# Soft-serve vending kiosk: product brief

**Who and why**
- Vending operators in shopping centres, cinemas and leisure parks want soft-serve sales without staff.
- The product is a closed ice cream kiosk, dressed as a street cart. It makes the serving itself and hands it out.

**Use**
- One ice cream flavour, with a choice of three dry toppings and three sauces
- Customers order on a screen and pay by phone
- Stock 200 ml paper cup: mouth 90 mm, base 72 mm, height 58 mm, 5 mm nesting pitch
- Filled cup up to 0.25 kg, handed out between 0.7 and 1.2 m above the floor
- At most 40 s a serving, 30 servings an hour, and 50 cups between refills

**Site**
- Indoors, 10 to 30 °C, on a level floor
- At most 1.0 m wide, 1.2 m deep and 2.5 m high
- At most 400 kg; staff roll it into place and park it
- One 230 V, 16 A socket, about 2,000 W at the peak
- No flammable refrigerant, by the centres' rules

**Safety and hygiene**
- To IEC 60335-2-75, with food-contact materials
- No hand reaches moving parts from the pick-up opening
- Whatever presents the cup bears a customer leaning on it with 200 N
- Everything that touches ice cream can be cleaned on site each day, without tools

**Business**
- 200 a year, sold from our catalogue
- Material and labour at most EUR 5,500 each

**Our shop**
- A general metalworking and assembly firm: machining, welding, cutting, forming, painting and refrigeration work
- Outside suppliers for castings, mouldings, pressings, extrusions, printed parts, plastics, rubber, electronics and standard components

The designer's answer:

Frame: x to the right from the middle, y to the rear from the door's face, z up from the floor.

## What the brief loads

1. **Heat.** Thirty servings of 0.2 kg, at about 200 kJ/kg, need 30 × 0.2 × 200,000 / 3,600 = 333 W. The beater adds up to 670 W of its own. The cylinder therefore gets a 1,050 W condensing unit.
2. **People.** The 200 N lean on the cup's support far exceeds the cup's own 2.5 N, so it sizes the carrier.
3. **Floor.** Four castors share at most 400 kg, or 100 kg each on a level floor. I take 150 kg castors, since the load is never shared evenly, and the right-hand pair has locks.

## Bringing one cup to four stations

4. **A straight track.** Cup release, nozzle, hatch and toppings lie at x = -230, -20, 137 and 230, which makes 460 mm of travel.
   - Cup release and nozzle stand 210 mm apart, so a turntable needs a pitch circle of at least 210 mm, or 314 mm over the 104 mm cup ring. Only 255 mm lies between the door and the carrier wall.
   - A jointed arm costs more and sweeps space that must be guarded.
5. **Three storeys.** Compressors stand on the floor at 210 mm, carrier and electrics on the deck at 620, and the freezer on a shelf at 1,125. The heavy units sit low, mix falls by its own weight, and the hatch opens from 850 to 1,047 mm.
6. **Traverse: ball screw, 10 mm lead.** Moving about 6 kg at 2 m/s² takes 12 N plus friction; the drive is rated at 220 N. The choice rests on holding still. The motor's 1.5 N m brake holds 1.5 × 2π / 0.010 = 940 N through the screw. On a belt pulley of 16 mm radius it would hold 94 N, and a customer could push the carrier away. Two 16 mm shafts, 100 mm apart, guide it.
7. **Lift: 8 mm screw, 2 mm lead.** It rises 180 mm. The fine thread holds the load without a brake, which serves the cost aim. The drive gives 60 N for under 10 N of weight.
8. **A ring holds the cup,** since jaws would crush paper. It is 10 mm stainless plate with a neck 16 mm wide. The lean acts 109 mm from the neck's root: 200 × 109 / (16 × 10² / 6) = 82 MPa.

## Keeping hands out

9. **A booth travels with the cup.** At the hatch it becomes the pick-up chamber. Its roof runs 5 mm below a fixed ceiling, and its front 6 mm from the sill. A fixed chamber would need a second door for the cup.
10. **The hatch and the carrier exclude each other.** Unless a coded switch proves the shutter closed, a contactor cuts the carrier's supply and the brake holds. The shutter is driven at no more than 45 N, has a soft edge, and closes only while a light grid is clear.

## Freezing and drawing

11. **Cylinder:** 95 mm bore, 280 mm long, about 2 litres. A 750 W motor turns the beater through a 71:140 belt and a 4:1 reducer: 1,400 × 71 / 140 / 4 = 177.5 rpm, at 36 N m. The 14 mm drive square sees 36,000 / (0.208 × 14³) = 63 MPa in shear. The belt lets the motor stand on the deck.
12. **Hopper:** one deep-drawn stainless pan, 225 mm deep, with 40 and 12 mm corner radii, filled to about 11.1 litres. A welded box saves the press tool, but its corner seams must be ground by hand and are harder to wash. A second condensing unit keeps the hopper cold independently.
13. **Draw valve:** an acetal piston in a 24.5 mm bore. Half a bar on it is only 24 N; the 500 N push rod leaves the rest for O-rings and stiff ice cream.

## Cups, toppings and sauces

14. **Cup release.** Two scrolls reach 2.25 mm under the rims and free one cup a turn. They are sintered in PA12, because 200 a year of each hand don't repay a mould. At 5 mm a cup, 65 cups take 325 mm of the 380 mm tube.
15. **Dry toppings.** Each has a wire auger. Between throat and outlet lie 58 mm of closed bore, so that toppings don't run by themselves.
16. **Sauces.** Peristaltic pumps feed them through hoses of 8 mm bore; inside a pump, the sauce touches only the tube.

## A cart made without moulds

17. **Body.** The frame is 40 × 40 × 2 mm steel tube, with skins of 1.5 mm sheet and a roof and awning of 1.2 mm. Roof, awning and door come from the laser, brake and rolls. A moulded shell would look softer, but its large tools would weigh on 200 a year.
18. **Air.** A baffle and a divider give each condenser its own intake through the left panel and the floor. Warm air leaves at the right and the rear.

## Wires and hoses that move

19. One hanging loop feeds the carriage and another crosses the door's hinge. One board controls the machine, directly or through stepper drivers, relays and an inverter, and its plugs differ by kind of lead. A kerb on the shelf and a folded roof keep spills off the electrics.

## Making

- Sheet parts: laser-cut and bent; the side panels are punched for their 2,856 vents each. Steel skins are powder-coated, food-side parts are stainless 304.
- Traverse and lift brackets: milled aluminium, anodised, so that bores and rail faces are true.
- Dispensing door, nozzle and troughs: milled acetal. Piston: turned acetal.
- Refrigerant lines: bent copper, brazed.
- Bought: motors, reducer, ball screw, rail, pumps, condensing units, screen, switchgear and sensors.

## Assembly and service

1. Weld and coat the frame; fit castors, baffle and condensing units.
2. Build the traverse on the bench, then fit it with its wall; add the lift and booth.
3. Weld, solder and foam the freezer pack; slide it in from the rear.
4. Fit the beater drive; braze, leak-test, lag and charge the lines.
5. Fit electrics, dispensers, beater and dispensing door.
6. Hook in the side panels, hang the door, then fit top, roof and rear panel.

For cleaning, the front awning and header come off by thumb screws, and the dispensing door is held by four hand nuts.

## Check against the brief

- **Size: met.** 878 × 1,059 × 2,202 mm over awnings and sign, of 1,000 × 1,200 × 2,500.
- **Mass: to be tested.** The estimate is 300 kg.
- **Rolling and parking: met.** Four swivel castors, two with locks; on three, 400 / 3 = 133 kg is under their 150.
- **Supply: to be tested.** The compressors draw 4.2 A, and the beater motor gives 750 W; with the 24 V supply's 350 W, that is 2,066 W before losses. The controller must stagger these loads, and the 2,000 W peak must be measured.
- **Cup, 0.25 kg, and pick-up height: met.** The 80 mm ring suits a cup of 72 to 90 mm, the lift's 60 N exceed 10 N, and the cup stands at 862 mm, within 700 to 1,200.
- **Choice: met.** One flavour, three toppings, three sauces.
- **Ordering and payment: to be tested.** The screen holds a computer and modem.
- **50 cups: met; their mix: to be tested.** The tube holds about 65. Fifty servings of 0.2 kg take 50 × 0.2 / 1.1 = 9.1 litres of mix, at 1.1 kg a litre. The hopper's full and low probes lie 140 mm apart, and 684 cm² × 14 cm = 9.6 litres; the other 0.5 litres cover some 24 idle hours, which send 20 ml each to the drip tray. Servings must be weighed, and the draw timed to keep them at 0.2 kg. A pan 200 mm deep, with its probes 100 mm apart, would give only about 7 litres, or fewer than 40 servings. The depth costs headroom: 200 mm are left under the top cover, so paddle and feed tube are tilted on their way out.
- **40 s: to be tested.** Traverse 920 / 200 = 4.6 s, lift 2 × 180 / 30 = 12 s, draw valve 2 × 40 / 15 = 5.3 s, shutter 210 / 100 = 2.1 s, and about 3 s for cup and topping add up to 27 s, which leaves 13 s for ice cream and sauce to flow.
- **30 an hour, and 10 to 30 °C: to be tested.** Cooling has only about 5 % in hand when the beater works at its rating, and the second condensing unit has 11.1 litres of mix to keep cold. A unit that falls short must be replaced by a larger one.
- **200 N lean: missed in part.** The neck is safe, at 82 MPa against 304's yield of 210, but the lift rail's runner sees 200 × 0.155 = 31 N m, close to what so small a rail bears. A larger rail must be chosen by its maker's moment rating and safety factor; it takes room from the lift block, where the lift nut and its screws must then be laid out anew.
- **Hands: missed in part; IEC 60335-2-75: to be tested,** with finger probes in the 5 and 6 mm gaps. Fingers reach the lift through the 20 mm slot in the booth's back, and the shutter's screw through the 26 mm between booth and the raised shutter's soft edge. Both openings need covers.
- **Food-contact materials: to be tested.** Stainless 304, acetal, silicone, PTFE and FKM touch the ice cream; their suppliers must certify them.
- **Refrigerant: met.** R449A and R134a don't burn. Both contain HFCs, which some markets restrict; there, units, valves, coils and lines for R744, which doesn't burn either but needs far higher pressure, must replace them.
- **Cleaning without tools: missed in part.** Lid, paddle, feed tube and beater come out by hand, and the hopper is washed in place. How the mix pump's tube is cleaned must be worked out. The nozzle has four knurled screws, since socket screws would need a key; their heads end 26.5 mm above the rim of the raised cup. Seen from below, the two outer sauce ports lie only √(8² + 7²) - 8 - 2 = 0.6 mm from these heads, so a test must show that falling sauce stays off the knurls. The temperature probe in the dispensing door has a plug in its lead, and a knurled head in front of the piston's boss, because fingers can't get round it beside the boss. But the sauce hoses are clipped to the nozzle, and need couplings that part by hand. The nozzle's ports lie 12 mm apart, too close for couplings, so a place farther back along the hoses, and what holds them there, must be worked out.
- **Cost: not costed.** Material and labour must be priced against EUR 5,500. Folded sheet, the brakeless lift and steppers without encoders serve it.

Still open: the traverse counts steps from one switch, so lost steps show only at the next homing; it must home in every serving. The beater has no brake and runs down after a stop; timing must show that it stands before the dispensing door's four hand nuts are off. The dispensing door isn't cooled, so after an idle hour its contents go to the drip tray; a hygiene test must confirm that hour, or it must be cut.

## Leads that can be crossed

Leads of the same kind could be crossed, so each bears its socket's name at both ends. A crossed safety switch could leave a drive live. So the stop button and the hatch, door and head switches have five-pole plugs, each with a peg in a different cavity, and only its own socket lacks that pin.

The model that follows has neither the larger lift rail, nor the couplings in the sauce hoses, nor the covers against fingers yet. All three hold up its release.

design.py (build123d, millimetres) builds the pieces and their assembly, and ends with product, the parts list, where each made piece names the folder of its shop programs. Its other words: bodies: what moves as one, the first standing still; joins: how the copies of a body hold; joints: a tree, each at 0 in the pose drawn; stops: copies that meet at the end of a range; loops: pins that close a linkage; couples: gears, screws, belts and cables; cables: drawn only; order: each copy with the way it comes from, and how far; show: about six seconds of the product at work; along: threaded on before the wire is fixed; yearly: how many are made in a year; spec: the ratings, loads, sizes and flows of such a product; drives: what moves each axis; tools: tool points with their payload; unit: two parts of one bought reducer or screw. Part 1 of 6:

FILE: design.py
"""Soft-serve vending kiosk: a two-axis cup carrier, a freezer and topping dispensers in a cabinet dressed as a cart."""

import math
from collections import namedtuple

from build123d import *


X, Y, Z = Vector(1, 0, 0), Vector(0, 1, 0), Vector(0, 0, 1)
CUT = Mode.SUBTRACT
SIDES = (-1, 1)
PITCH = {3: 0.5, 4: 0.7, 5: 0.8, 6: 1, 8: 1.25}  # metric coarse threads
CLEARANCE = {3: 3.4, 4: 4.5, 4.2: 4.5, 5: 5.5, 6: 6.6, 8: 9}
RIVET_HOLE, CLINCH_HOLE = 7, {3: 4.2, 4: 5.4}  # for rivet nuts M5, and for clinch nuts
LEAD_IN = 0.5
EDGE_BREAK = 0.3  # cut edges of metal sheet are brushed or tumbled, and are drawn square

# Cabinet
WIDTH, DEPTH, BOTTOM, TOP = 780, 895, 140, 1750
SKIN, PLATE, HEAVY = 1.5, 2, 3  # sheet gauges
GAP, CORNER_GAP = 2, 0.2
DOOR_DEPTH, DOOR_LIP = 43, 22
DOOR_TOP = 1602  # passes under the awning
HEADER_TAB = (24, 25)  # width and upstand
FRONT = DOOR_DEPTH + GAP
MID = (FRONT + DEPTH) / 2
WALL_FLANGE = 32
PANEL_W, PANEL_H, PANEL_FOOT, PANEL_DEPTH = 684, 1476, 184, 20
VENT_D, VENT_PITCH, VENT_COLUMNS, VENT_ROWS = 5, 10.5, 17, 28
VENT_FIELDS = [(y, z) for y in (-210, 0, 210) for z in (370, 1474)]
APRON_FOOT, APRON_R = 52, 85
HATCH_X, HATCH_W, HATCH_H, SILL, REVEAL = 137, 180, 197, 850, 20
BOX_W, BOX_H, BOX_DEPTH, SCREEN_Z = 566, 355, 30, 1360
PICTURE_W, PICTURE_H = 510, 307
FLOWER_X, FLOWER_Z, FLOWER_T, PETAL_R = 258, 195, 15, 71
PETALS = [(0, 95), (-104, 24), (104, 24), (-61, -93), (61, -93)]
NOTCH_R = 3.5  # the router's corner between petals and between clouds
CASTOR_X, CASTOR_Y, CASTOR_H, TRAIL, WHEEL_D, WHEEL_W = 335, 359, 160, 48, 100, 32

# Roof
EAVE, EAVE_X, ROOF_R, ROOF_SUNK, ROOF_T = 1834, 357, 358, 50, 1.2
AWNING_OUT, AWNING_DROP, AWNING_FLANGE, AWNING_BAND = 82, 172, 25, 4
SCALLOPS, SCALLOP_DROP = 7, 52
RAINBOW_T, ARCH_R, ARCH_SUNK = 6, 178, 35
CLOUDS = [(-174, 215, 93), (-21, 262, 106), (116, 267, 85), (171, 192, 66), (53, 202, 115), (-97, 197, 105)]  # x, height over the eave, radius
SIGN_T, RIM_W, RIM_T, RIBBON_T, LAMP_D, LAMP_PITCH = 20, 14, 4, 1, 6, 26
SIGN_LEAD = (-223, 145)
BEARER_X = 338
GUSSET_X, GUSSET_FOOT, GUSSET_SCREW, AWNING_PLAY = (-300, 272), (26, 160), (14, 110), 1  # the front awning slides out

# Frame
TUBE, TUBE_WALL, TUBE_R = 40, 2, 4
FRAME_X = WIDTH / 2 - PANEL_DEPTH - TUBE / 2
FRAME_Y = (DEPTH - FRONT) / 2 - SKIN - TUBE / 2
INSIDE = FRAME_X - TUBE / 2
PAD_T = 10
BASE, DECK, SHELF = CASTOR_H + PAD_T + TUBE, 620, 1125
LEVELS = (BASE, DECK, SHELF, TOP)
FLOOR_TOP, DECK_TOP, SHELF_TOP = BASE + PLATE, DECK + PLATE, SHELF + HEAVY
RAIL_TAPS, COVER_TAPS = (-315, 0, 315), (-300, 300)
SHELF_RAILS, MOTOR_RAILS = (320, 440), (430, 605)
BOSS_D, BOSS_L, PANEL_HOLE = 12, PANEL_DEPTH - 2 * SKIN, 6.5
LUG_Y, LUG_EYE = 170, 23  # a side panel's thumb screws lie just behind the door
PANEL_FIXINGS = [(LUG_Y, DECK_TOP + LUG_EYE), (LUG_Y, SHELF - TUBE - LUG_EYE)]
TONGUE, TONGUE_Z, TONGUE_PLAY = (10, 60), (300, 920, 1540), 0.5
PANEL_RIB = (640, 40, 14)
GROMMET, SMALL_GROMMET, HOSE_GROMMET = (30, 24, PLATE), (16, 12, SKIN), (40, 32, HEAVY)  # hole, bore, sheet
SUCTION_GROMMET, LIQUID_GROMMET = (36, 30, PLATE), (10, 6, PLATE)
LINE_RAIL, LINE_STAY = 1640, (56, 110)
SHIM_T = 3  # under the shelf's rails; peeled to suit the welded frame
REAR_TOP, POST_TAP = 1716, 1570  # the rear panel and its screws clear the awning
HINGE_AT, HINGE_Z, DOOR_SWING = (WIDTH / 2 + 8, DOOR_DEPTH + GAP / 2), (380, 870, 1380), 110
LATCH_T, LATCH_FOOT, LATCH_L, BOLT_THROW = 5, 3.5, 55, 10
KEEPER_HALF, RAMP_L, RAMP_ANGLE = 12, 20, 30
RAMP_END = Vector(KEEPER_HALF, 0) + Vector(RAMP_L, 0).rotate(Axis.Z, -RAMP_ANGLE)
KEY_AT, KEY_BARREL = (106, 555), (19, 16)  # y and z; diameter, and across its flats
BOLT_AT = Vector(LATCH_T + 16 - INSIDE, 74, 730)
STAY_X, STAY_W, STAY_T, SLEEVE_D, SLEEVE_H, WASHER_T = 240, 36, 10, 12, 11, 1.6
STIFFENER_X, STIFFENER_FOOT = 60, 58

# Cup carrier
CUP_Y, CUP_FOOT, CUP_H, CUP_MOUTH, CUP_BASE = 118, 862, 58, 90, 72
DROP_X, NOZZLE_X, TOPPING_X = -230, -20, (164, 230, 296)
WALL_Y, WALL_RETURN = 298, 34
SCREW_Y, SCREW_Z, SHAFT_D, SHAFT_SPAN, SHAFT_SEAT = 265, 760, 16, 100, 12
CARRIAGE_X, CARRIAGE_L, CARRIAGE_H, BUFFER_L = HATCH_X + 55, 70, 140, 17
END_T, LANTERN_L, BALL_LEAD = 20, 50, 10
LANTERN_W, LANTERN_WALL, LANTERN_WINDOW = 56, 14, (24, 32, 4, (0, 27))  # the window: across, along, corner, centre
SHAFT_BORE, BEARING_BORES, BUSH_BORE, NUT_BORE, PILOT_BORES, STEADY_BORE = 16.02, (27.98, 25.98), 28.03, 28.05, (38.2, 22.1), 12
TRAVERSE = (DROP_X - HATCH_X, TOPPING_X[1] - HATCH_X)
DRIVE_X = CARRIAGE_X + TRAVERSE[0] - CARRIAGE_L / 2 - BUFFER_L
TAIL_X = CARRIAGE_X + TRAVERSE[1] + CARRIAGE_L / 2 + BUFFER_L
COLUMN_Y, COLUMN_T, COLUMN_SPAN = 227, 8, (-45, 55)
LIFT, LIFT_LEAD, LIFT_RAIL_X, LIFT_SCREW = 180, 2, -22, (25, 203)
STOP_H, LIFT_STOP, LIFT_SENSOR = 12, (-10, 206), (-30, 195)
BRACKET_T, BLOCK_FOOT, BLOCK_H, BLOCK_T, RAIL_H, HOLDER_T = 10, 847, 40, 29, 13, 10
FOOT_Z = BLOCK_FOOT - STOP_H - BRACKET_T
HOLDER_Z = BLOCK_FOOT + BLOCK_H
HEAD_Z = HOLDER_Z + HOLDER_T + LIFT + STOP_H
NEMA17, NEMA23, NUT_CIRCLE = 31, 47.14, 16  # bolt squares of the steppers, bolt circle of a Tr8 nut
RING_D, RING_W, NECK_W, NECK_R = 80, 12, 16, 3
BOOTH_W, BOOTH_Y, BOOTH_Z, BOOTH_HOLE = 189, (57, 181), (843, 1106), 96
SILL_GAP, CEILING_GAP = 6, 5  # the booth runs clear of what the welded frame carries, and no finger passes
CEILING_X, CEILING_W, CEILING_Z, SPOUT_SLOTS = (76, 290), 116, BOOTH_Z[1] + CEILING_GAP, (90, 107)  # the slots: in the ceiling, in the shelf

# Shutter
SHUTTER_W, SHUTTER_H, SHUTTER_T, SHUTTER_LIFT, SHUTTER_LEAD = 200, 235, 4, 210, 8
SHUTTER_Y, SHUTTER_SCREW_Y, SHUTTER_BLOCK_H = REVEAL + 1, 38, 30
GUIDE_W, GUIDE_T, GUIDE_L, GUIDE_X, GUIDE_BACK = 22, 30, 440, 108, 7
SHUTTER_TOP = SILL + SHUTTER_H
BRACKET_Z = SHUTTER_TOP + SHUTTER_LIFT + STOP_H
SHUTTER_SIDE = 31
EDGE_D, EDGE_L = 10, 184
LIGHT_GRID, SHUT_SWITCH, SHUT_MAGNET = (10, 200, 20), (22, 36, 13), (13, 36, 13)  # wide, high, deep
GRID_EARS, SWITCH_HOLES = [(0, -40), (0, 40)], [(0, -11), (0, 11)]

# Cup release and toppings
CUP_PLATE_Z, CUP_SCREW_X, CUP_SCREW_D, CUP_CORE_D, CUP_PITCH = 1200, 65, 44.5, 39, 5  # the cups nest at that pitch
CUP_TUBE_D, CUP_TUBE_L, CUP_TUBE_SUNK = 94, 380, 18
TUBE_STAY_Z, CUP_PLATE_FRONT, INDEX_NOSE = 1490, 61, 17.5
TOPPING_WALL_Y, TROUGH_Y, TROUGH_W, TROUGH_H, AUGER_Z, TROUGH_BORE = 306, (98, 281), 62, 62, 22, 25
TROUGH_FOOT, SPOUT_D, SPOUT_LEAN = SHELF_TOP + 60, 25, 26
BIN_Y, BIN_W, BIN_L, BIN_H, BIN_R, BIN_SUNK = 224, 50, 100, 300, 3, 18
AUGER_WIRE, AUGER_R, AUGER_PITCH, AUGER_TURNS = 5, 9.5, 18, 8.5  # the wire bears the stalled motor
HUB_Y, HUB_L, HUB_SPIGOT, HUB_BORE, HUB_PILOT, HUB_DEEP, SET_AT = 300, 34, 18, 6.02, 5.8, 16, 7

# Freezer
FREEZER_Y, BEATER_Z, BORE, CYLINDER_D, CYLINDER_L = 175, 1215, 95, 101, 280
HEAD_SIZE, STUD_SQUARE, FLANGE_T, REAR_FLANGE_T, REDUCER_CIRCLE = 130, 100, 10, 22, 110
CYLINDER_SEAT, PILOT_SEAT, SLEEVE_SEAT, WEEP_SEAT = (CYLINDER_D + 0.2, 3), (60.05, 12), (16, 16), (8.1, 10)  # diameter, depth
WEEP_AT, WEEP_TUBE, SEAL_L, SEAL_SQUEEZE, SEAL_COLLAR = 16, (8, 1, 60), 16, 2, (30, 4)  # the beater floats 0.5 each way
DOOR_PLATE, DOOR_BOSS, SPIGOT_H, PORT_D, PORT_DROP, PROBE_AT = 20, 50, 7.5, 20, 34, (35, 15)
GASKET_D, GASKET_T = 107, 2  # squeezed to the freezer wall's thickness, it has room to spread in the wall's opening
PISTON_BORE, PISTON_L, PISTON_HEAD, PIN_GRIP, PISTON_RINGS, DRAW = 24.5, 129, 25, 30, (5.5, 49), 40  # shut, the piston ends 1 over the nozzle
NOZZLE_T, SAUCE_PORTS, FITTING_L, FITTING_TIP = 14, [(11, -12), (12, 0), (11, 12)], 10, 13
PUSH_ROD_PIN = 1480
HEAD_MAGNET_X, HEAD_MAGNET_SIZE, HEAD_SWITCH_GAP = -36, (12, 8), 4
STOP_AT, STOP_BOX, STOP_FOOT, STOP_HOLES, STOP_GLAND = (-110, 1420), (68, 53), 3, [(-20, -27), (20, 27)], (0, -52, 14)
CASE_X, CASE_REAR, CASE_TOP = (-305, 85), 466.5, 1512
HOPPER_X, HOPPER_Y, HOPPER_FOOT, HOPPER_H, HOPPER_R, HOPPER_CORNER = (-245, 55), (205, 445), 1325, 225, 12, 40
NECK_Y, NECK_D, NECK_FOOT = 416, 22, 48
NECK_LEAD, NECK_LEAD_ANGLE = 2, 15  # lead-in for the feed plug's O-ring, ISO 3601-2
NECK_L = HOPPER_FOOT + SKIN - BEATER_Z - NECK_FOOT
TUBE_D, TUBE_SKIN, TUBE_BEND, COIL_Y, COIL_PITCH, COIL_TURNS = 10, 1, 36, 200, 20, 9.5
HOPPER_BEND, WALL_RUNS, FLOOR_RUN, HOPPER_TAILS = 20, (150, 75), 55, [(-270, 262), (-270, 340)]
TAIL_AT, TAIL_TOP, SOCKET, VALVE_L = -286, 1560, 10, 46
LAGGING_D, LAGGING_END, BULB_D, BULB_L, BULB_FROM = 30, 30, 12, 50, 160
AGITATOR_AT, AGITATOR_DROP, AGITATOR_SHAFT, DRIVE_SLOT = (-130, 358), 45, (12, 389), (3.2, 8)
STANDPIPE, STANDPIPE_SEAT, PADDLE_HUB, PADDLE, PADDLE_FOOT = (20, 2.5, 380), (16, 14), (16, 12.2, 22), (124, 35), 1340
PROBE_SPOTS = [(325, 1350), (295, 1350), (295, 1490)]  # y and z: temperature, mix low, full
WELL_D, WELL_L, WELL_BORE, WELL_TAP = 16, CASE_X[1] - HOPPER_X[1], 6.5, 15
BEATER_D, SPIDER_Z, SPIDER_T, SPIDER_R, SPIDER_ARM, DRIVE_SQUARE = 20, (44, 110, 176, 242), 8, 16, 13, 14
FLIGHT_W, FLIGHT_T, FLIGHT_GAP, FLIGHT_PITCH, FLIGHT_TURNS, FLIGHT_START = 15, 4, 1, 88, 3, 11
BLADE_L, BLADE_T, BLADE_REACH, BLADE_PIN, BLADE_SWING, PIN_R, PIN_TRAIL = 70, 10, 23, (6, 56), 12, 37, 10
REDUCER_RATIO, REDUCER_FLANGE = 4, 10
PULLEYS, BELT_CENTRES, SHOULDER_Y, PULLEY_W, PULLEY_HUB, HUB_ACROSS = (71, 140), 473, 582, 20, 12, 40
BELT_W, BELT_H, BELT_OVER, GROOVE_ANGLES, GROOVE_DEPTH = 13, 8, 3.3, (34, 38), 12  # section A of ISO 4183: 34 degrees on pulleys up to 118
MOTOR_H, MOTOR_SHAFT, KEY_W, MOTOR_PLATE_T, BRACKET_HEAVY = 80, 19, 6, 5, 4  # IEC 80 B3
MOTOR_FOOT = BEATER_Z - BELT_CENTRES - MOTOR_H
REAR_Y = FREEZER_Y + CYLINDER_L + REAR_FLANGE_T
Unit = namedtuple("Unit", "x y length width height fan pot")  # a condensing unit; air passes along its length
MAIN_UNIT = Unit(-5, 340, 450, 380, 310, 254, (175, 225, 210))
SMALL_UNIT = Unit(-40, 705, 380, 280, 215, 172, (145, 185, 160))
BAFFLE_X, BAFFLE_W, BAFFLE_H = MAIN_UNIT.x - MAIN_UNIT.length / 2, 2 * FRAME_Y - TUBE - 3, DECK - TUBE - FLOOR_TOP - GAP
BAFFLE_DEPTH, DIVIDER_Y = 115, 575
INTAKE_X, INTAKE_SLOT, INTAKE_PITCH, INTAKES = -284, (84, 6), 9, [(248, 28), (493, 15), (698, 25)]  # in the floor: y and count of each row

# Wet side and electrics
TRAY_X, TRAY_L, TRAY_W, TRAY_H, TRAY_Z, STAND_X = 35, 580, 110, 25, 815, 245
DRAIN_X, DRAIN_D, DRAIN_L = 305, 16, 30
BOTTLE_X, BOTTLE_D, BOTTLE_BARB, RACK_L, RACK_H = (-25, 65, 155), 70, (25, 178), 290, 80
CAP_VENT_D, CAP_VENT_AT = 1.5, (0, -12, 170)
TANK_AT, TANK = (276, 280), (100, 340, 300)
SAUCE_HOSE, SAUCE_BORE = 11, 8  # 1 bar drives 10 ml of sauce of 3 Pa s in 6 s
BARB_L, BARB_NOSE, CLIP_W = 10, 4, 5
PUMP_X, PUMP_Z, MIX_PUMP, PUMP_EARS, PUMP_FOOT, PUMP_H, PUMP_BARBS, PUMP_HOLE, PUMP_MOTOR_L = (84, 172, 260), 655, (135, 375), 70, 4, 48, 50, 43, 70
COUPLING_AT, HOSE_WAY, DRIP_PAN_AT, DRIP_PAN = (100, 150), (300, 205), (-265, 200), (80, 120, 30)
ELECTRIC_X, ELECTRIC_Y, ELECTRIC_W, ELECTRIC_H = 227, 605, 470, 450
BOARD_W, BOARD_H, BOARD_T, BOARD_INSET, STANDOFF = 190, 140, 1.6, 5, 10
FAN_Y, FAN_Z, FAN_SQUARE = 640, 1540, 105
DIN_Z, DIN_L, LUG_T = 990, 240, 1.6
BREAKER_AT, BREAKER_BOX, BREAKER_EARS = (-143, 130, 720), (54, 130, 80), 72
SOCKETS = {  # on the board
    "24V IN": (-88, -38), "COIL": (-76, -20), "CONTACTOR": (-88, 10.5), "PUSH ROD": (-88, 25), "DRIVERS": (-88, 38), "TRAVERSE BRAKE": (-34, 22),
    "SCREEN": (88, -22), "FAN": (88, -8), "LAMPS": (88, 4), "HATCH": (-56, -42), "GUARD": (-44, -42), "RELAY1": (56, 32), "RELAY2": (67, 32),
    "STOP": (-88, -24), **{name: (x, 2) for name, x in dict(DOOR=-68, HEAD=-57, HOLD=-46, MIRROR1=36, MIRROR2=47).items()},
    **{name: (x, 62) for name, x in dict(CUP1=-82, CUP2=-68, AUGER1=-54, AUGER2=-40, AUGER3=-26, AGITATOR=-12, PUMP1=8, PUMP2=19, PUMP3=30, PUMP4=41,
                                         BOLT=56, BRAKE=67, RUN=78).items()},
    **{name: (x, -62) for name, x in dict(PROBE1=-80, PROBE2=-69, DRIVER1=-52, DRIVER2=-37, DRIVER3=-22, ENC1=10, ENC2=23,
                                          HOME1=36, HOME2=49, HOME3=62, CUP=75).items()},
    **{name: (x, -42) for name, x in dict(ENC3=-28, ENC4=-16, ENC5=-3, ENC6=10, INDEX1=23, INDEX2=36, GRID=49, LEVEL=62).items()},
}


def place(point, up=Z, right=None):
    """A place at point, with the piece's z along up and its x along right."""
    return Plane(point, x_dir=right or (Y if abs(Vector(up).X) > 0.5 else X), z_dir=up).location


def grid(w, h):
    return [(i * w / 2, j * h / 2) for i in SIDES for j in SIDES]


def ring(d, angles):
    return [(d / 2 * math.cos(math.radians(a)), d / 2 * math.sin(math.radians(a))) for a in angles]


def on(places, points, z=0):
    """The same pattern of points on each of the places."""
    return [at * Pos(x, y, z) for at in places for x, y in points]


DIAGONALS = (45, 135, 225, 315)
OVER = Rot(180, 0, 0)

# Where the pieces stand
CASTORS = [place((i * CASTOR_X, MID + j * CASTOR_Y, CASTOR_H), Z, X * -j) for i in SIDES for j in SIDES]
POSTS = [Pos(x, MID + y, BASE - TUBE) for x, y in grid(2 * FRAME_X, 2 * FRAME_Y)]
SIDE_RAILS = [place((i * FRAME_X, MID, z - TUBE / 2), Z, X * i) for z in LEVELS for i in SIDES]
CROSS_RAILS = [
    *[place((0, MID + FRAME_Y, z - TUBE / 2), Y) for z in LEVELS],
    *[Pos(0, MID - FRAME_Y, z - TUBE / 2) for z in (BASE, DECK, TOP)],
    Pos(0, 400, BASE - TUBE / 2),
    *[Pos(0, y, SHELF - TUBE / 2) for y in SHELF_RAILS],
    *[Pos(0, y, DECK - TUBE / 2) for y in MOTOR_RAILS],
    Pos(0, MID + FRAME_Y, LINE_RAIL - TUBE / 2),
]
SIDE_WALLS = [place((i * WIDTH / 2, MID, 0), Z, X * -i) for i in SIDES]
PANEL_RIBS = [at * place((SKIN, 0, z), X) for at in SIDE_WALLS for _, z in PANEL_FIXINGS]
PANEL_BOSSES = [place((i * (WIDTH / 2 - 2 * SKIN), y, z), X * -i) for i in SIDES for y, z in PANEL_FIXINGS]
PANEL_LUGS = [place((i * (WIDTH / 2 - PANEL_DEPTH), LUG_Y, z), way, X * -i) for z, way in ((DECK_TOP, Z), (SHELF - TUBE, -Z)) for i in SIDES]
PANEL_TONGUES = [place((i * (WIDTH / 2 - SKIN - TONGUE_PLAY), MID + (PANEL_W + TONGUE[0]) / 2, z), X * -i) for i in SIDES for z in TONGUE_Z]
FLOOR, DECK_PLATE, COVER = Pos(0, MID, BASE), Pos(0, MID, DECK), Pos(0, DEPTH / 2, TOP)
REAR_PANEL = place((0, DEPTH - SKIN, (BOTTOM + REAR_TOP) / 2), Y, -X)
HEADER_TABS = [Pos(x, SKIN, TOP - TUBE - PLATE) for x in RAIL_TAPS[::2]]
KEY_RELEASE = place((WIDTH / 2, *KEY_AT), X)
INLET_BRACKET = Pos(262, DEPTH - 8, FLOOR_TOP)
INLET = INLET_BRACKET * place((-18, 0, 53), Y)
BAFFLE = place((BAFFLE_X, MID, FLOOR_TOP + BAFFLE_H / 2), -X)
DIVIDER = Pos(BAFFLE_X - SKIN, DIVIDER_Y, FLOOR_TOP)
DOOR = Pos(0, 0, BOTTOM)
HINGES = [Pos(*HINGE_AT, z) for z in HINGE_Z]
STAY_PADS = [Pos(STAY_X, y, CASTOR_H) for y in (DOOR_DEPTH / 2, MID - FRAME_Y)]  # under the door, under the frame
STAY_SLEEVES = [at * Pos(0, 0, -SLEEVE_H) for at in STAY_PADS]
FLOWERS = [place((i * FLOWER_X, 0, FLOWER_Z), -Y) for i in SIDES]
SCREEN = place((0, 0, SCREEN_Z), -Y)
HATCH = Pos(HATCH_X, 0, SILL)
GUIDES = [place((HATCH_X + i * GUIDE_X, SKIN, SILL + GUIDE_L / 2), Y, X * -i) for i in SIDES]
SHUTTER = place((HATCH_X, SHUTTER_Y + SHUTTER_T, SILL), -Y)
SHUTTER_BLOCK = Pos(HATCH_X, SHUTTER_SCREW_Y, SHUTTER_TOP - SHUTTER_BLOCK_H)
SHUTTER_BRACKET = Pos(HATCH_X, SHUTTER_SCREW_Y, BRACKET_Z)
SHUTTER_MOTOR = SHUTTER_BRACKET * Pos(0, 0, HEAVY) * OVER
LIGHT_GRIDS = [place((HATCH_X + i * GUIDE_X, SKIN + GUIDE_T, SILL + 1 + LIGHT_GRID[1] / 2), Y, X * -i) for i in SIDES]
HATCH_SWITCH = GUIDES[1] * Pos(0, 0, GUIDE_T)
HATCH_MAGNET = SHUTTER * Pos(83, SHUTTER_H - 1 - SHUT_MAGNET[1] / 2, 0) * OVER
LATCH_PLATE = place((-INSIDE, BOLT_AT.Y, BOLT_AT.Z), X)
LATCH = LATCH_PLATE * Pos(0, 8, LATCH_T)
DOOR_SWITCH = LATCH_PLATE * Pos(RAMP_END + Vector(23.5, 2, LATCH_T))
ROOF = Pos(0, DEPTH / 2, EAVE)
BEARERS = [place((i * BEARER_X, DEPTH / 2, TOP + SKIN), Z, X * i) for i in SIDES]
GUSSETS = [Pos(x, 0, TOP + SKIN) for x in GUSSET_X]
GABLE = place((0, RAINBOW_T + SKIN, EAVE), -Y)
RAINBOW = place((0, RAINBOW_T, EAVE), -Y)
SIGN = place((0, 0, EAVE), -Y)

CARRIER_WALL = Pos(0, WALL_Y, DECK_TOP)
DRIVE_END, TAIL_END, CARRIAGE = (Pos(x, SCREW_Y, SCREW_Z) for x in (DRIVE_X, TAIL_X, CARRIAGE_X))
LANTERN = place((DRIVE_X - END_T, SCREW_Y, SCREW_Z), -X)
TRAVERSE_MOTOR = place((DRIVE_X - END_T - LANTERN_L, SCREW_Y, SCREW_Z), X)
BALL_SCREW = place((DRIVE_X - 4, SCREW_Y, SCREW_Z), X, Z)
BALL_NUT = place((CARRIAGE_X - CARRIAGE_L / 2, SCREW_Y, SCREW_Z), X, Z)
TRAVERSE_SENSOR = place((TAIL_X + END_T, SCREW_Y - 16, SCREW_Z + 27), X)
COLUMN = Pos(HATCH_X, COLUMN_Y, SCREW_Z)
LIFT_FOOT, LIFT_BLOCK, LIFT_HEAD = (Pos(HATCH_X + LIFT_SCREW[0], LIFT_SCREW[1], z) for z in (FOOT_Z, BLOCK_FOOT, HEAD_Z))
LIFT_NUT = LIFT_BLOCK * Pos(0, 0, BLOCK_H)
LIFT_RAIL = place((HATCH_X + LIFT_RAIL_X, COLUMN_Y, (FOOT_Z + BRACKET_T + HEAD_Z) / 2), -Y)
RUNNER = place((HATCH_X + LIFT_RAIL_X, COLUMN_Y, BLOCK_FOOT + BLOCK_H / 2), -Y)
LIFT_STOPS = [Pos(HATCH_X + LIFT_STOP[0], LIFT_STOP[1], FOOT_Z + BRACKET_T), Pos(HATCH_X + LIFT_STOP[0], LIFT_STOP[1], HEAD_Z) * OVER]
LIFT_HOME = Pos(HATCH_X + LIFT_SENSOR[0], LIFT_SENSOR[1], FOOT_Z) * OVER
HOLDER = Pos(HATCH_X, CUP_Y, HOLDER_Z)
BOOTH = Pos(HATCH_X, BOOTH_Y[1], BOOTH_Z[1])
CUP_SENSOR = place((HATCH_X, COLUMN_Y + COLUMN_T, CUP_FOOT + CUP_H - 10), Y)

SHELF_PLATE = Pos(0, FREEZER_Y, SHELF)
CEILING = Pos(0, CUP_Y, CEILING_Z)
STOP_BUTTON = place((STOP_AT[0], FREEZER_Y - SKIN, STOP_AT[1]), -Y)  # above the carriage's track
CYLINDER = place((NOZZLE_X, FREEZER_Y, BEATER_Z), Y)  # x to the right, y down, z to the rear
REAR_FLANGE = CYLINDER * Pos(0, 0, CYLINDER_L)
WEEP = Pos(NOZZLE_X, FREEZER_Y + CYLINDER_L + WEEP_AT, BEATER_Z - HEAD_SIZE / 2 + WEEP_SEAT[1] - WEEP_TUBE[2])
DISPENSER = Pos(NOZZLE_X, FREEZER_Y - SKIN, BEATER_Z)
HEAD_MAGNET = DISPENSER * Pos(HEAD_MAGNET_X, -DOOR_PLATE / 2, HEAD_SIZE / 2)
HEAD_SWITCH = DISPENSER * place((HEAD_MAGNET_X, 0, HEAD_SIZE / 2 + HEAD_SWITCH_GAP + GUIDE_W - GUIDE_BACK), -Y, -Z)
NOZZLE = Pos(NOZZLE_X, CUP_Y, BEATER_Z - HEAD_SIZE / 2 - NOZZLE_T)
PISTON = Pos(NOZZLE_X, CUP_Y, BEATER_Z + HEAD_SIZE / 2 - PISTON_L)
PUSH_ROD = PISTON * Pos(0, 0, PISTON_L + PISTON_HEAD - 10)
PACK = Pos(NOZZLE_X, FREEZER_Y, SHELF_TOP)
HOPPER = Pos(sum(HOPPER_X) / 2, sum(HOPPER_Y) / 2, HOPPER_FOOT)
COLLAR = Pos(sum(HOPPER_X) / 2, sum(HOPPER_Y) / 2, CASE_TOP)
FEED_PLUG = Pos(NOZZLE_X, NECK_Y, HOPPER_FOOT + SKIN)
HOPPER_PROBES = [place((CASE_X[1], y, z), X) for y, z in PROBE_SPOTS]
WELLS = on(HOPPER_PROBES, [(0, 0)], -SKIN - WELL_L)
STANDPIPE_FOOT = Pos(*AGITATOR_AT, SHELF)
AGITATOR_MOTOR = place((*AGITATOR_AT, SHELF - AGITATOR_DROP), Z, -X)  # under the shelf, between its rails
AGITATOR = AGITATOR_MOTOR * Pos(0, 0, 8) * Rot(0, 0, -90)
AGITATOR_TOP = AGITATOR * Pos(0, 0, HUB_L + HUB_SPIGOT + AGITATOR_SHAFT[1])
REDUCER_BRACKET = Pos(NOZZLE_X, REAR_Y, SHELF_TOP)
REDUCER = place((NOZZLE_X, REAR_Y + BRACKET_HEAVY, BEATER_Z), Y)
BIG_PULLEY = place((NOZZLE_X, SHOULDER_Y + 4, BEATER_Z), Y, Z)
SMALL_PULLEY = BIG_PULLEY * Pos(-BELT_CENTRES, 0, 0)
MOTOR = place((NOZZLE_X, SHOULDER_Y, MOTOR_FOOT + MOTOR_H), Y, Z)  # x up, y to the right, z along the shaft
MOTOR_PLATE = Pos(NOZZLE_X, SHOULDER_Y - 100, MOTOR_FOOT - MOTOR_PLATE_T)
SPIDERS = [CYLINDER * Pos(0, 0, z) * Rot(0, 0, 360 * (z - SPIDER_Z[0]) / FLIGHT_PITCH) for z in SPIDER_Z]
CUP_PLATE = Pos(DROP_X, CUP_Y, CUP_PLATE_Z)
TUBE_STAY = Pos(DROP_X, CUP_Y, TUBE_STAY_Z)
MIX_COUPLING = Pos(*COUPLING_AT, CASE_TOP)
CUP_MOTORS = [place((DROP_X + i * CUP_SCREW_X, CUP_Y, CUP_PLATE_Z + PLATE), -Z, Y * -i) for i in SIDES]
CUP_SCREWS = [place(at.position - 7 * Z, -Z) for at in CUP_MOTORS]
INDEX_SWITCHES = [place(at.position - SET_AT * Z - CUP_PLATE_FRONT * Y, -Y) for at in CUP_SCREWS]  # each sees a set screw's head once a turn
INSERT_D, INSERT_L, INSERT_AT = 6, 6, 10.5  # heat-set inserts M5, for the set screws
CUP_INSERTS = [at * place((0, INSERT_AT, SET_AT), Y) for at in CUP_SCREWS]
TOPPING_WALL = Pos(TOPPING_X[1], TOPPING_WALL_Y, SHELF_TOP)
TROUGHS = [Pos(x, CUP_Y, TROUGH_FOOT) for x in TOPPING_X]
SPOUTS = [at * Pos(0, 0, -PLATE) for at in TROUGHS]
BINS = [Pos(x, BIN_Y, TROUGH_FOOT + TROUGH_H - BIN_SUNK) for x in TOPPING_X]
AUGER_MOTORS = [place((x, TOPPING_WALL_Y + PLATE, TROUGH_FOOT + AUGER_Z), -Y, -X) for x in TOPPING_X]
AUGERS = [place((x, HUB_Y, TROUGH_FOOT + AUGER_Z), -Y) for x in TOPPING_X]
PUMPS = [*[place((x, WALL_Y, PUMP_Z), -Y) for x in PUMP_X], Pos(*MIX_PUMP, CASE_TOP + SKIN)]
UNITS = [Pos(u.x, u.y, FLOOR_TOP) for u in (MAIN_UNIT, SMALL_UNIT)]
TRAY = Pos(TRAY_X, CUP_Y, TRAY_Z)
STANDS = [place((TRAY_X + i * STAND_X, CUP_Y, DECK_TOP), Z, X * i) for i in SIDES]
RACK = Pos(BOTTLE_X[1], CUP_Y, DECK_TOP)

ELECTRIC = Pos(ELECTRIC_X, ELECTRIC_Y, DECK_TOP)
SUPPLY, INVERTER, BOARD = place((ELECTRIC_X, 490, 720), X), place((ELECTRIC_X, 795, 760), X), place((ELECTRIC_X + STANDOFF, 480, 950), X)
DRIVERS = [place((ELECTRIC_X, y, 760), X) for y in (635, 680, 725)]
DIN_RAIL = place((ELECTRIC_X, 710, DIN_Z), X)
BREAKER, BREAKER_BRACKET = place(BREAKER_AT, -Y), Pos(*BREAKER_AT[:2], DECK_TOP)
BOARD_HOLES = [(i * (BOARD_W / 2 - BOARD_INSET), j * (BOARD_H / 2 - BOARD_INSET)) for i in (-1, 0, 1) for j in SIDES] + [(-77, 0)]
EARTH_LUGS = [  # electrical plate, door, frame, freezer pack
    place((ELECTRIC_X, 795, 890), X, Z), SHUTTER_BRACKET * Pos(SHUTTER_SIDE, -18, HEAVY), INLET_BRACKET * place((38, -PLATE, 40), -Y, Z), place((300, 380, SHELF_TOP), Z, Y),
]
FAN_PLATE = place((-INSIDE, FAN_Y, FAN_Z), X)
FAN = FAN_PLATE * Pos(0, 0, PLATE)
FAN_GUARD = FAN * Pos(0, 0, 25)
TIES = [  # door, post, lift column, back of the carrier wall; the cables run along each one's x
    place((290, SKIN, 1100), Y, Z), place((INSIDE, MID - FRAME_Y, 760), -X), place((HATCH_X + 38, COLUMN_Y + COLUMN_T, 990), Y, Z),
    *[place((x, WALL_Y + PLATE, 950), Y) for x in (150, -200)],
]

# Screws by set. Each place is the face under a head, with the shank along its -z; the pieces take their holes from here.
# Set screws, door studs and stay bolts go in with thread-locking compound, which is no piece
Screws = namedtuple("Screws", "standard d length places")
GEAR_MOTOR_TAPS = [(x, y - 7) for x, y in ring(31, (30, 150, 270))]
REAR_TAPS = [(x, z - TUBE / 2) for z in LEVELS[:3] for x in RAIL_TAPS] + [(i * FRAME_X, POST_TAP) for i in SIDES]
JACKS = on([Pos(NOZZLE_X, SHOULDER_Y - 100, 0)], grid(200, 176))
SCREWS = {
    "Stay bolt": Screws("ISO4017", 8, 20, [at * Pos(0, 0, -WASHER_T) * OVER for at in STAY_SLEEVES]),
    "Baffle screw": Screws("ISO7380", 5, 16, [Pos(BAFFLE_X - 35, MID + j * (BAFFLE_W / 2 - 20), FLOOR_TOP + SKIN) for j in SIDES]),
    "Divider screw": Screws("ISO7380", 4, 8, [DIVIDER * place((-SKIN, -15, z), -X) for z in (60, BAFFLE_H - 60)]),
    "Castor bolt": Screws("ISO4017", 8, 12, on([at * OVER for at in CASTORS], grid(60, 80), 3)),
    "Unit bolt": Screws("ISO4017", 8, 16, [p for u, at in zip((MAIN_UNIT, SMALL_UNIT), UNITS) for p in on([at], grid(u.length - 60, u.width - 30), 2)]),
    "Wall foot screw": Screws("ISO7380", 5, 16, [Pos(x, SHELF_RAILS[0], DECK_TOP + PLATE) for x in (-270, 20, 300)]),
    "Wall head screw": Screws("ISO7380", 5, 16, [Pos(x, SHELF_RAILS[0], SHELF - TUBE - SHIM_T - PLATE) * OVER for x in RAIL_TAPS[::2]]),
    "Traverse screw": Screws("ISO4762", 6, 14, [place((x, WALL_Y + PLATE, SCREW_Z + z), Y) for x in (DRIVE_X - END_T / 2, TAIL_X + END_T / 2) for z in (-36, 36)]),
    "Traverse motor screw": Screws("ISO4762", 4, 65, on([TRAVERSE_MOTOR * OVER], grid(NEMA23, NEMA23), 5)),
    "Ball nut screw": Screws("DIN7984", 5, 20, on([BALL_NUT * OVER], ring(38, DIAGONALS), 10)),  # low heads leave the buffer ring its stroke
    "Column screw": Screws("ISO4762", 5, 12, on([place((CARRIAGE_X, COLUMN_Y + 5, SCREW_Z), -Y)], grid(44, 52))),
    "Lift foot screw": Screws("ISO4762", 4, 12, [place((HATCH_X + x, COLUMN_Y + 4, FOOT_Z + BRACKET_T / 2), Y) for x in (-32, -4)]),
    "Lift head screw": Screws("ISO4762", 4, 12, [place((HATCH_X + x, COLUMN_Y + 4, HEAD_Z + BRACKET_T / 2), Y) for x in (-32, 44)]),
    "Rail screw": Screws("ISO4762", 3, 10, on([LIFT_RAIL], [(0, y) for y in range(-100, 101, 50)], 3.5)),
    "Lift motor screw": Screws("ISO4762", 3, 10, on([LIFT_FOOT], grid(NEMA17, NEMA17), 6.5)),
    "Runner screw": Screws("ISO4762", 3, 25, on([RUNNER], grid(20, 20), RAIL_H + 22)),
    "Lift nut screw": Screws("ISO4762", 3, 10, on([LIFT_NUT], ring(NUT_CIRCLE, DIAGONALS), 3.5)),
    "Holder screw": Screws("ISO7380", 4, 20, [Pos(HATCH_X + x, y, HOLDER_Z + HOLDER_T) for x in (LIFT_RAIL_X, 1) for y in (192, 206)]),
    "Booth screw": Screws("ISO7380", 4, 8, [place((HATCH_X + x, BOOTH_Y[1] - SKIN, z + BRACKET_T / 2), -Y) for z in (FOOT_Z, HEAD_Z) for x in (-39, 49)]),
    "Shelf screw": Screws("ISO7380", 5, 16, [Pos(x, y, SHELF_TOP) for x in RAIL_TAPS[::2] for y in SHELF_RAILS]),
    "Bracket screw": Screws("ISO4762", 6, 16, [Pos(NOZZLE_X + i * 58, REAR_Y + 32, SHELF_TOP + BRACKET_HEAVY) for i in SIDES]),
    "Reducer screw": Screws("ISO4762", 6, 25, on([REDUCER], ring(REDUCER_CIRCLE, DIAGONALS), REDUCER_FLANGE)),
    "Motor bolt": Screws("ISO4017", 8, 30, on([MOTOR_PLATE * OVER], grid(125, 100))),
    "Jack screw": Screws("ISO4017", 8, 70, [at * Pos(0, 0, DECK) * OVER for at in JACKS]),
    "Pulley set screw": Screws("ISO4026", 6, 8, [at * place((HUB_ACROSS / 2, 0, PULLEY_W + PULLEY_HUB / 2), X) for at in (BIG_PULLEY, SMALL_PULLEY)]),
    "Door stud": Screws("ROD", 8, 50, on([CYLINDER * OVER], grid(STUD_SQUARE, STUD_SQUARE), 50 - FLANGE_T)),
    "Nozzle screw": Screws("THUMB", 4, 25, on([NOZZLE * OVER], grid(38, 38))),
    "Piston pin": Screws("DETENT", 5, PIN_GRIP + 6, [PUSH_ROD * place((-PIN_GRIP / 2, 0, 0), -X)]),
    "Push rod pin": Screws("ISO4762", 5, 30, [place((NOZZLE_X - 8 - HEAVY, CUP_Y, PUSH_ROD_PIN), -X)]),
    "Cup motor screw": Screws("ISO7380", 3, 5, on(CUP_MOTORS, GEAR_MOTOR_TAPS, PLATE)),
    "Cup set screw": Screws("ISO4017", 5, 10, [at * place((0, 12.5, SET_AT), Y) for at in CUP_SCREWS]),
    "Auger motor screw": Screws("ISO7380", 3, 5, on(AUGER_MOTORS, GEAR_MOTOR_TAPS, PLATE)),
    "Auger set screw": Screws("ISO4026", 4, 8, [at * place((0, 10.5, SET_AT), Y) for at in AUGERS]),
    "Agitator motor screw": Screws("ISO7380", 3, 5, on([AGITATOR_MOTOR], GEAR_MOTOR_TAPS, PLATE)),
    "Agitator set screw": Screws("ISO4026", 4, 8, [AGITATOR * place((0, 10.5, SET_AT), Y)]),
    "Agitator bracket screw": Screws("ISO7380", 4, 10, on([AGITATOR_MOTOR * OVER], [(-44, 8), (44, 8)], PLATE - AGITATOR_DROP)),
    "Head switch screw": Screws("ISO7380", 4, 20, on([HEAD_SWITCH], SWITCH_HOLES, SHUT_SWITCH[2])),
    "Stop button screw": Screws("ISO7380", 4, 10, on([STOP_BUTTON], STOP_HOLES, STOP_FOOT)),
    "Awning screw": Screws("THUMB", 5, 16, [at * OVER for at in on(GUSSETS, [GUSSET_SCREW], -SKIN)]),
    "Header screw": Screws("THUMB", 5, 16, [Pos(x, MID - FRAME_Y, TOP - TUBE - PLATE) * OVER for x in RAIL_TAPS[::2]]),
    "Trough screw": Screws("THUMB", 5, 80, on(TROUGHS, [(-22, 30)], TROUGH_H)),
    "Sauce pump screw": Screws("ISO7380", 4, 10, on(PUMPS[:3], ring(PUMP_EARS, (0, 180)), PUMP_FOOT)),
    "Mix pump screw": Screws("ISO7380", 4, 10, on(PUMPS[3:], ring(PUMP_EARS, (0, 180)), PUMP_FOOT)),
    "Stand screw": Screws("ISO7380", 5, 16, on(STANDS, [(-16, -22), (-16, 22)], PLATE)),
    "Rack screw": Screws("ISO7380", 5, 16, on([RACK], grid(RACK_L + 26, 44), SKIN)),
    "Plate screw": Screws("ISO7380", 5, 16, on([ELECTRIC], [(-18, y) for y in (-215, 50, 215)], PLATE)),
    "Plate head screw": Screws("ISO7380", 5, 16, [Pos(RAIL_TAPS[-1], SHELF_RAILS[1], SHELF - TUBE - SHIM_T - PLATE) * OVER]),
    "Supply screw": Screws("ISO7380", 4, 6, on([SUPPLY * OVER], grid(150, 50), PLATE)),
    "Inverter screw": Screws("ISO7380", 4, 10, on([INVERTER], [(0, -78), (0, 78)], 4)),
    "Driver screw": Screws("ISO7380", 4, 10, on(DRIVERS, [(0, -56), (0, 56)], 4)),
    "DIN rail screw": Screws("ISO7380", 4, 6, on([DIN_RAIL], [(-100, 0), (100, 0)], 1)),
    "Breaker screw": Screws("ISO7380", 4, 10, on([BREAKER], [(0, -BREAKER_EARS), (0, BREAKER_EARS)], 4)),
    "Board screw": Screws("ISO7380", 3, 6, on([BOARD], BOARD_HOLES, BOARD_T)),
    "Earth screw": Screws("ISO7380", 4, 8, on(EARTH_LUGS, [(0, 0)], LUG_T)),
    "Fan screw": Screws("ISO4762", 4, 35, on([FAN_GUARD], grid(FAN_SQUARE, FAN_SQUARE), 2)),
    "Latch screw": Screws("ISO7380", 5, 8, on([LATCH * Pos(0, LATCH_L / 2)], grid(40, 40), LATCH_FOOT)),
    "Switch screw": Screws("ISO4762", 3, 20, on([DOOR_SWITCH], [(-6, -8), (10, 8)], 16)),
    "Flower screw": Screws("TAPPING", 4.2, 13, on([at * Rot(0, 180, 0) for at in FLOWERS], ring(130, (90, 210, 330)), SKIN)),
    "Screen screw": Screws("ISO7380", 4, 8, on([SCREEN * OVER], grid(100, 100), SKIN)),  # VESA 100
    "Box stud": Screws("STUD", 5, 40, on([SCREEN], grid(BOX_W - 22, BOX_H - 50), BOX_DEPTH - SKIN)),
    "Guide stud": Screws("STUD", 5, 40, on([at * OVER for at in GUIDES], [(0, -190), (0, 190)])),
    "Panel screw": Screws("THUMB", 5, 16, on(PANEL_BOSSES, [(0, 0)], BOSS_L + HEAVY)),
    "Shutter screw": Screws("ISO7380", 4, 12, on([SHUTTER], [(i * 20, SHUTTER_H - SHUTTER_BLOCK_H / 2) for i in SIDES], SHUTTER_T)),
    "Shutter nut screw": Screws("ISO4762", 3, 10, on([SHUTTER_BLOCK * OVER], ring(NUT_CIRCLE, DIAGONALS), 3.5)),
    "Shutter motor screw": Screws("ISO4762", 3, 6, on([SHUTTER_MOTOR], grid(NEMA17, NEMA17), HEAVY)),
    "Light grid screw": Screws("ISO7380", 4, 16, on(LIGHT_GRIDS, GRID_EARS, 4)),
    "Hatch switch screw": Screws("ISO7380", 4, 25, on([HATCH_SWITCH], SWITCH_HOLES, SHUT_SWITCH[2])),
    "Magnet screw": Screws("ISO7380", 4, 12, on([HATCH_MAGNET * OVER], SWITCH_HOLES, SHUTTER_T)),
    "Inlet screw": Screws("ISO7380", 3, 8, on([INLET], [(-21, 0), (21, 0)], 3)),
    "Rear screw": Screws("ISO7380", 5, 16, [place((x, DEPTH, z), Y) for x, z in REAR_TAPS]),
    "Cover screw": Screws("ISO7380", 5, 16, [Pos(i * FRAME_X, MID + y, TOP + SKIN) for i in SIDES for y in COVER_TAPS]),
    "Roof screw": Screws("ISO7380", 5, 16, on([COVER * OVER], grid(2 * BEARER_X - 40, 680))),
    "Sign screw": Screws("TAPPING", 4.2, 22, on([GABLE * Rot(0, 180, 0)], [(-100, 230), (0, 270), (100, 230)])),
}


def nuts_on(screws, grip):
    """Places of nuts on a set of screws, grip below their heads."""
    return [at * Pos(0, 0, -grip) * OVER for at in SCREWS[screws].places]


PLAIN, LOCKING = "ISO4032", "ISO7040"
NUTS = {
    "Unit nut": (LOCKING, 8, nuts_on("Unit bolt", 2 + PLATE)),
    "Motor nut": (LOCKING, 8, nuts_on("Motor bolt", MOTOR_PLATE_T + 10)),
    "Bracket nut": (LOCKING, 6, nuts_on("Bracket screw", BRACKET_HEAVY + HEAVY)),
    "Jack foot nut": (PLAIN, 8, nuts_on("Jack screw", PLATE)),
    "Jack lower nut": (PLAIN, 8, nuts_on("Jack screw", MOTOR_FOOT - MOTOR_PLATE_T - 6.8 - DECK)),
    "Jack upper nut": (PLAIN, 8, nuts_on("Jack screw", MOTOR_FOOT - DECK)),
    "Push rod nut": (LOCKING, 5, nuts_on("Push rod pin", 16 + 2 * HEAVY)),
    "Box nut": (LOCKING, 5, nuts_on("Box stud", BOX_DEPTH)),
    "Guide nut": (LOCKING, 5, nuts_on("Guide stud", GUIDE_T)),
}


# Features


def box(x, y, z, mode=Mode.ADD):
    """A block between two x, two y and two z."""
    with Locations((min(x), min(y), min(z))):
        Box(max(x) - min(x), max(y) - min(y), max(z) - min(z), align=Align.MIN, mode=mode)


def boss(d, start, end, points=((0, 0),), mode=Mode.ADD):
    """Round bosses along z."""
    with Locations(*[(x, y, (start + end) / 2) for x, y in points]):
        Cylinder(d / 2, abs(end - start), mode=mode)


def holes(points, way, d, depth):
    with Locations(*[place(p, -way) for p in points]):
        Hole(d / 2, depth)


def seats(points, way, d, depth):
    """Bores with a lead-in."""
    with Locations(*[place(p, -way) for p in points]):
        Hole(d / 2, depth)
        Cone(d / 2, d / 2 + LEAD_IN, LEAD_IN, align=(Align.CENTER, Align.CENTER, Align.MAX), mode=CUT)


def within(at, places):
    """The places as the piece that stands at `at` sees them."""
    return [at.inverse() * p for p in places]


def clear(at, *names, d=None, sunk=None):
    """Clearance holes for sets of screws, with counterbores of diameter sunk."""
    for name in names:
        screws = SCREWS[name]
        with Locations(*within(at, screws.places)):
            Hole((d or CLEARANCE[screws.d]) / 2, screws.length + 1)
            if sunk:
                Cylinder(sunk / 2, 3 * screws.d, align=(Align.CENTER, Align.CENTER, Align.MIN), mode=CUT)

def tap(at, *names):
    """Tapped holes for sets of screws, with run-out beyond their tips."""
    for name in names:
        screws = SCREWS[name]
        with Locations(*within(at, screws.places)):
            Hole(screws.d / 2, screws.length + 2 * PITCH[screws.d])
            Hole((screws.d - PITCH[screws.d]) / 2, screws.length + 5 * PITCH[screws.d])


def clinch(at, *names):
    """Holes for the clinch nuts of sets of screws."""
    for name in names:
        clear(at, name, d=CLINCH_HOLE[SCREWS[name].d])


def openings(at, places, d, depth=6):
    """Round openings in a sheet for what is mounted on it."""
    with Locations(*within(at, places)):
        Cylinder(d / 2, 2 * depth, mode=CUT)


def bent(points, t, r=None):
    """The section of a sheet that lies to the left of a line through points, with bends of inner radius r."""
    r, line = r or t, [Vector(p) for p in points]
    lefts = [Z.cross(b - a).normalized() for a, b in zip(line, line[1:])]
    other = [p + (a + b) * t / (1 + a.dot(b)) for p, a, b in zip(line, lefts[:1] + lefts, lefts + lefts[-1:])]
    with BuildSketch() as section:
        Polygon(*line, *other[::-1], align=None)
        for p, q, a, b in zip(line[1:], other[1:], lefts, lefts[1:]):
            outer, inner = (p, q) if a.cross(b).Z > 0 else (q, p)
            fillet(section.vertices().sort_by_distance(outer)[0], r + t)
            fillet(section.vertices().sort_by_distance(inner)[0], r)
    return section.sketch


def along_x(section, start, end, mode=Mode.ADD):
    """Extrudes a section drawn in y and z."""
    extrude(Plane.YZ.offset(start) * section, end - start, dir=X, mode=mode)


def along_y(section, start, end, mode=Mode.ADD):
    """Extrudes a section drawn in x and z."""
    extrude(Plane.XZ.offset(-start) * section, end - start, dir=Y, mode=mode)


def along_z(section, start, end, mode=Mode.ADD):
    extrude(Plane.XY.offset(start) * section, end - start, dir=Z, mode=mode)


def outline(points):
    with BuildSketch() as sketch:
        Polygon(*points, align=None)
    return sketch.sketch


def rounded(w, h, r, centre=(0, 0), wall=None):
    """A rounded rectangle, or with wall the section of a box tube."""
    with BuildSketch() as sketch:
        with Locations(centre):
            RectangleRounded(w, h, r)
            if wall:
                RectangleRounded(w - 2 * wall, h - 2 * wall, r - wall, mode=CUT)
    return sketch.sketch


def turned(profile):
    """Revolves a profile of (diameter, z) about z."""
    revolve(Plane.XZ * outline([(d / 2, z) for d, z in profile]), Axis.Z)


def pan(w, h, depth, t):
    """A sheet on z = 0 with four flanges up, which meet at the corners."""
    along_y(bent([(-w / 2, depth), (-w / 2, 0), (w / 2, 0), (w / 2, depth)], t), 2.5 * t - h / 2, h / 2 - 2.5 * t)
    along_x(bent([(-h / 2, depth), (-h / 2, 0), (h / 2, 0), (h / 2, depth)], t), 2.5 * t - w / 2, w / 2 - 2.5 * t)
    for i in SIDES:
        box((i * w / 2, i * (w / 2 - t)), (t + CORNER_GAP - h / 2, h / 2 - t - CORNER_GAP), (2.5 * t, depth))
        box((t + CORNER_GAP - w / 2, w / 2 - t - CORNER_GAP), (i * h / 2, i * (h / 2 - t)), (2.5 * t, depth))


def run(points, r=TUBE_BEND):
    """The centre line of a tube that is bent at each point."""
    with BuildLine() as path:
        FilletPolyline(*points, radius=r)
    return path.wire()


def make_bent_tube(path, d, wall=None):
    with BuildPart() as tube:
        with BuildSketch(Plane(path @ 0, z_dir=path % 0)):
            Circle(d / 2)
            if wall:
                Circle(d / 2 - wall, mode=CUT)
        sweep(path=path)
    return tube.part


def make_tube(d, wall, length):
    with BuildPart() as tube:
        boss(d, 0, length)
        boss(d - 2 * wall, 0, length, mode=CUT)
    return tube.part


# Frame and skins


def make_post():
    with BuildPart() as post:
        along_z(rounded(TUBE, TUBE, TUBE_R, wall=TUBE_WALL), 0, TOP - BASE + TUBE)
        holes([(0, TUBE / 2, POST_TAP - BASE + TUBE)], -Y, RIVET_HOLE, TUBE_WALL)
    return post.part


def make_side_rail():
    with BuildPart() as rail:
        along_y(rounded(TUBE, TUBE, TUBE_R, wall=TUBE_WALL), TUBE / 2 - FRAME_Y, FRAME_Y - TUBE / 2)
        holes([(0, y, TUBE / 2) for y in COVER_TAPS], -Z, RIVET_HOLE, TUBE_WALL)
    return rail.part


def make_cross_rail():
    with BuildPart() as rail:
        along_x(rounded(TUBE, TUBE, TUBE_R, wall=TUBE_WALL), -INSIDE, INSIDE)
        holes([(x, 0, TUBE / 2) for x in RAIL_TAPS], -Z, RIVET_HOLE, TUBE)
    return rail.part


def make_castor_pad():
    with BuildPart() as pad:
        along_z(rounded(90, 110, 6), 0, PAD_T)
        tap(CASTORS[0], "Castor bolt")
    return pad.part


def level_plate(ears=False):
    """A sheet that lies on the rails, notched round the posts. Ears close the gaps between the posts and the side walls."""
    with BuildSketch() as sheet:
        Rectangle(2 * FRAME_X + TUBE - 8, 2 * FRAME_Y + TUBE - 8)
        if ears:
            near, far = PANEL_W / 2 + 2 * GAP, FRAME_Y + TUBE / 2 - 4
            with Locations(*[(0, j * (near + far) / 2) for j in SIDES]):
                Rectangle(WIDTH - 2 * SKIN - 2, far - near)
        with Locations(*grid(2 * FRAME_X, 2 * FRAME_Y)):
            Rectangle(TUBE + 2, TUBE + 2, mode=CUT)
    return sheet.sketch


def make_floor():  # the condensers draw half of their air through its slots
    with BuildPart() as floor:
        along_z(level_plate(ears=True), 0, PLATE)
        with BuildSketch() as slots:
            for y, count in INTAKES:
                with Locations((INTAKE_X, y - MID)):
                    with GridLocations(0, INTAKE_PITCH, 1, count):
                        SlotOverall(*INTAKE_SLOT)
        extrude(slots.sketch, PLATE, mode=CUT)
        clear(FLOOR, "Unit bolt")
        clear(FLOOR, "Baffle screw", d=RIVET_HOLE)
    return floor.part


def stubs(unit):
    """Where the liquid and the suction line leave a condensing unit, in its own frame."""
    return [Vector(unit.length / 2 - 60, unit.width / 2 - y, unit.height - 20) for y in (15, 45)]


def drops(stub, z):
    """Where the two liquid lines (stub 0) or the two suction lines (stub 1) pass a height."""
    return [Pos(unit.x + stubs(unit)[stub].X, unit.y + stubs(unit)[stub].Y, z) for unit in (MAIN_UNIT, SMALL_UNIT)]


def line_ways(at):
    """The holes for the refrigerant lines' grommets, in a level sheet."""
    for stub, grommet in enumerate((LIQUID_GROMMET, SUCTION_GROMMET)):
        openings(at, drops(stub, at.position.Z), grommet[0])


DECK_WAYS = [(DRAIN_X, CUP_Y), (290, 650), (290, 710), (BREAKER_AT[0], 108)]  # drain hose, mains, compressor leads, breaker
LINE_STAYS = [Pos((drops(0, z - TUBE - PLATE)[k].position + drops(1, z - TUBE - PLATE)[k].position) / 2) for k, z in ((0, SHELF), (1, SHELF), (1, LINE_RAIL))]


def make_deck():
    with BuildPart() as deck:
        along_z(level_plate(), 0, PLATE)
        line_ways(DECK_PLATE)
        openings(DECK_PLATE, [Pos(x, y, DECK) for x, y in DECK_WAYS], GROMMET[0])
        clear(DECK_PLATE, "Jack screw")
        clear(DECK_PLATE, "Wall foot screw", "Stand screw", "Rack screw", "Plate screw", d=RIVET_HOLE)
    return deck.part
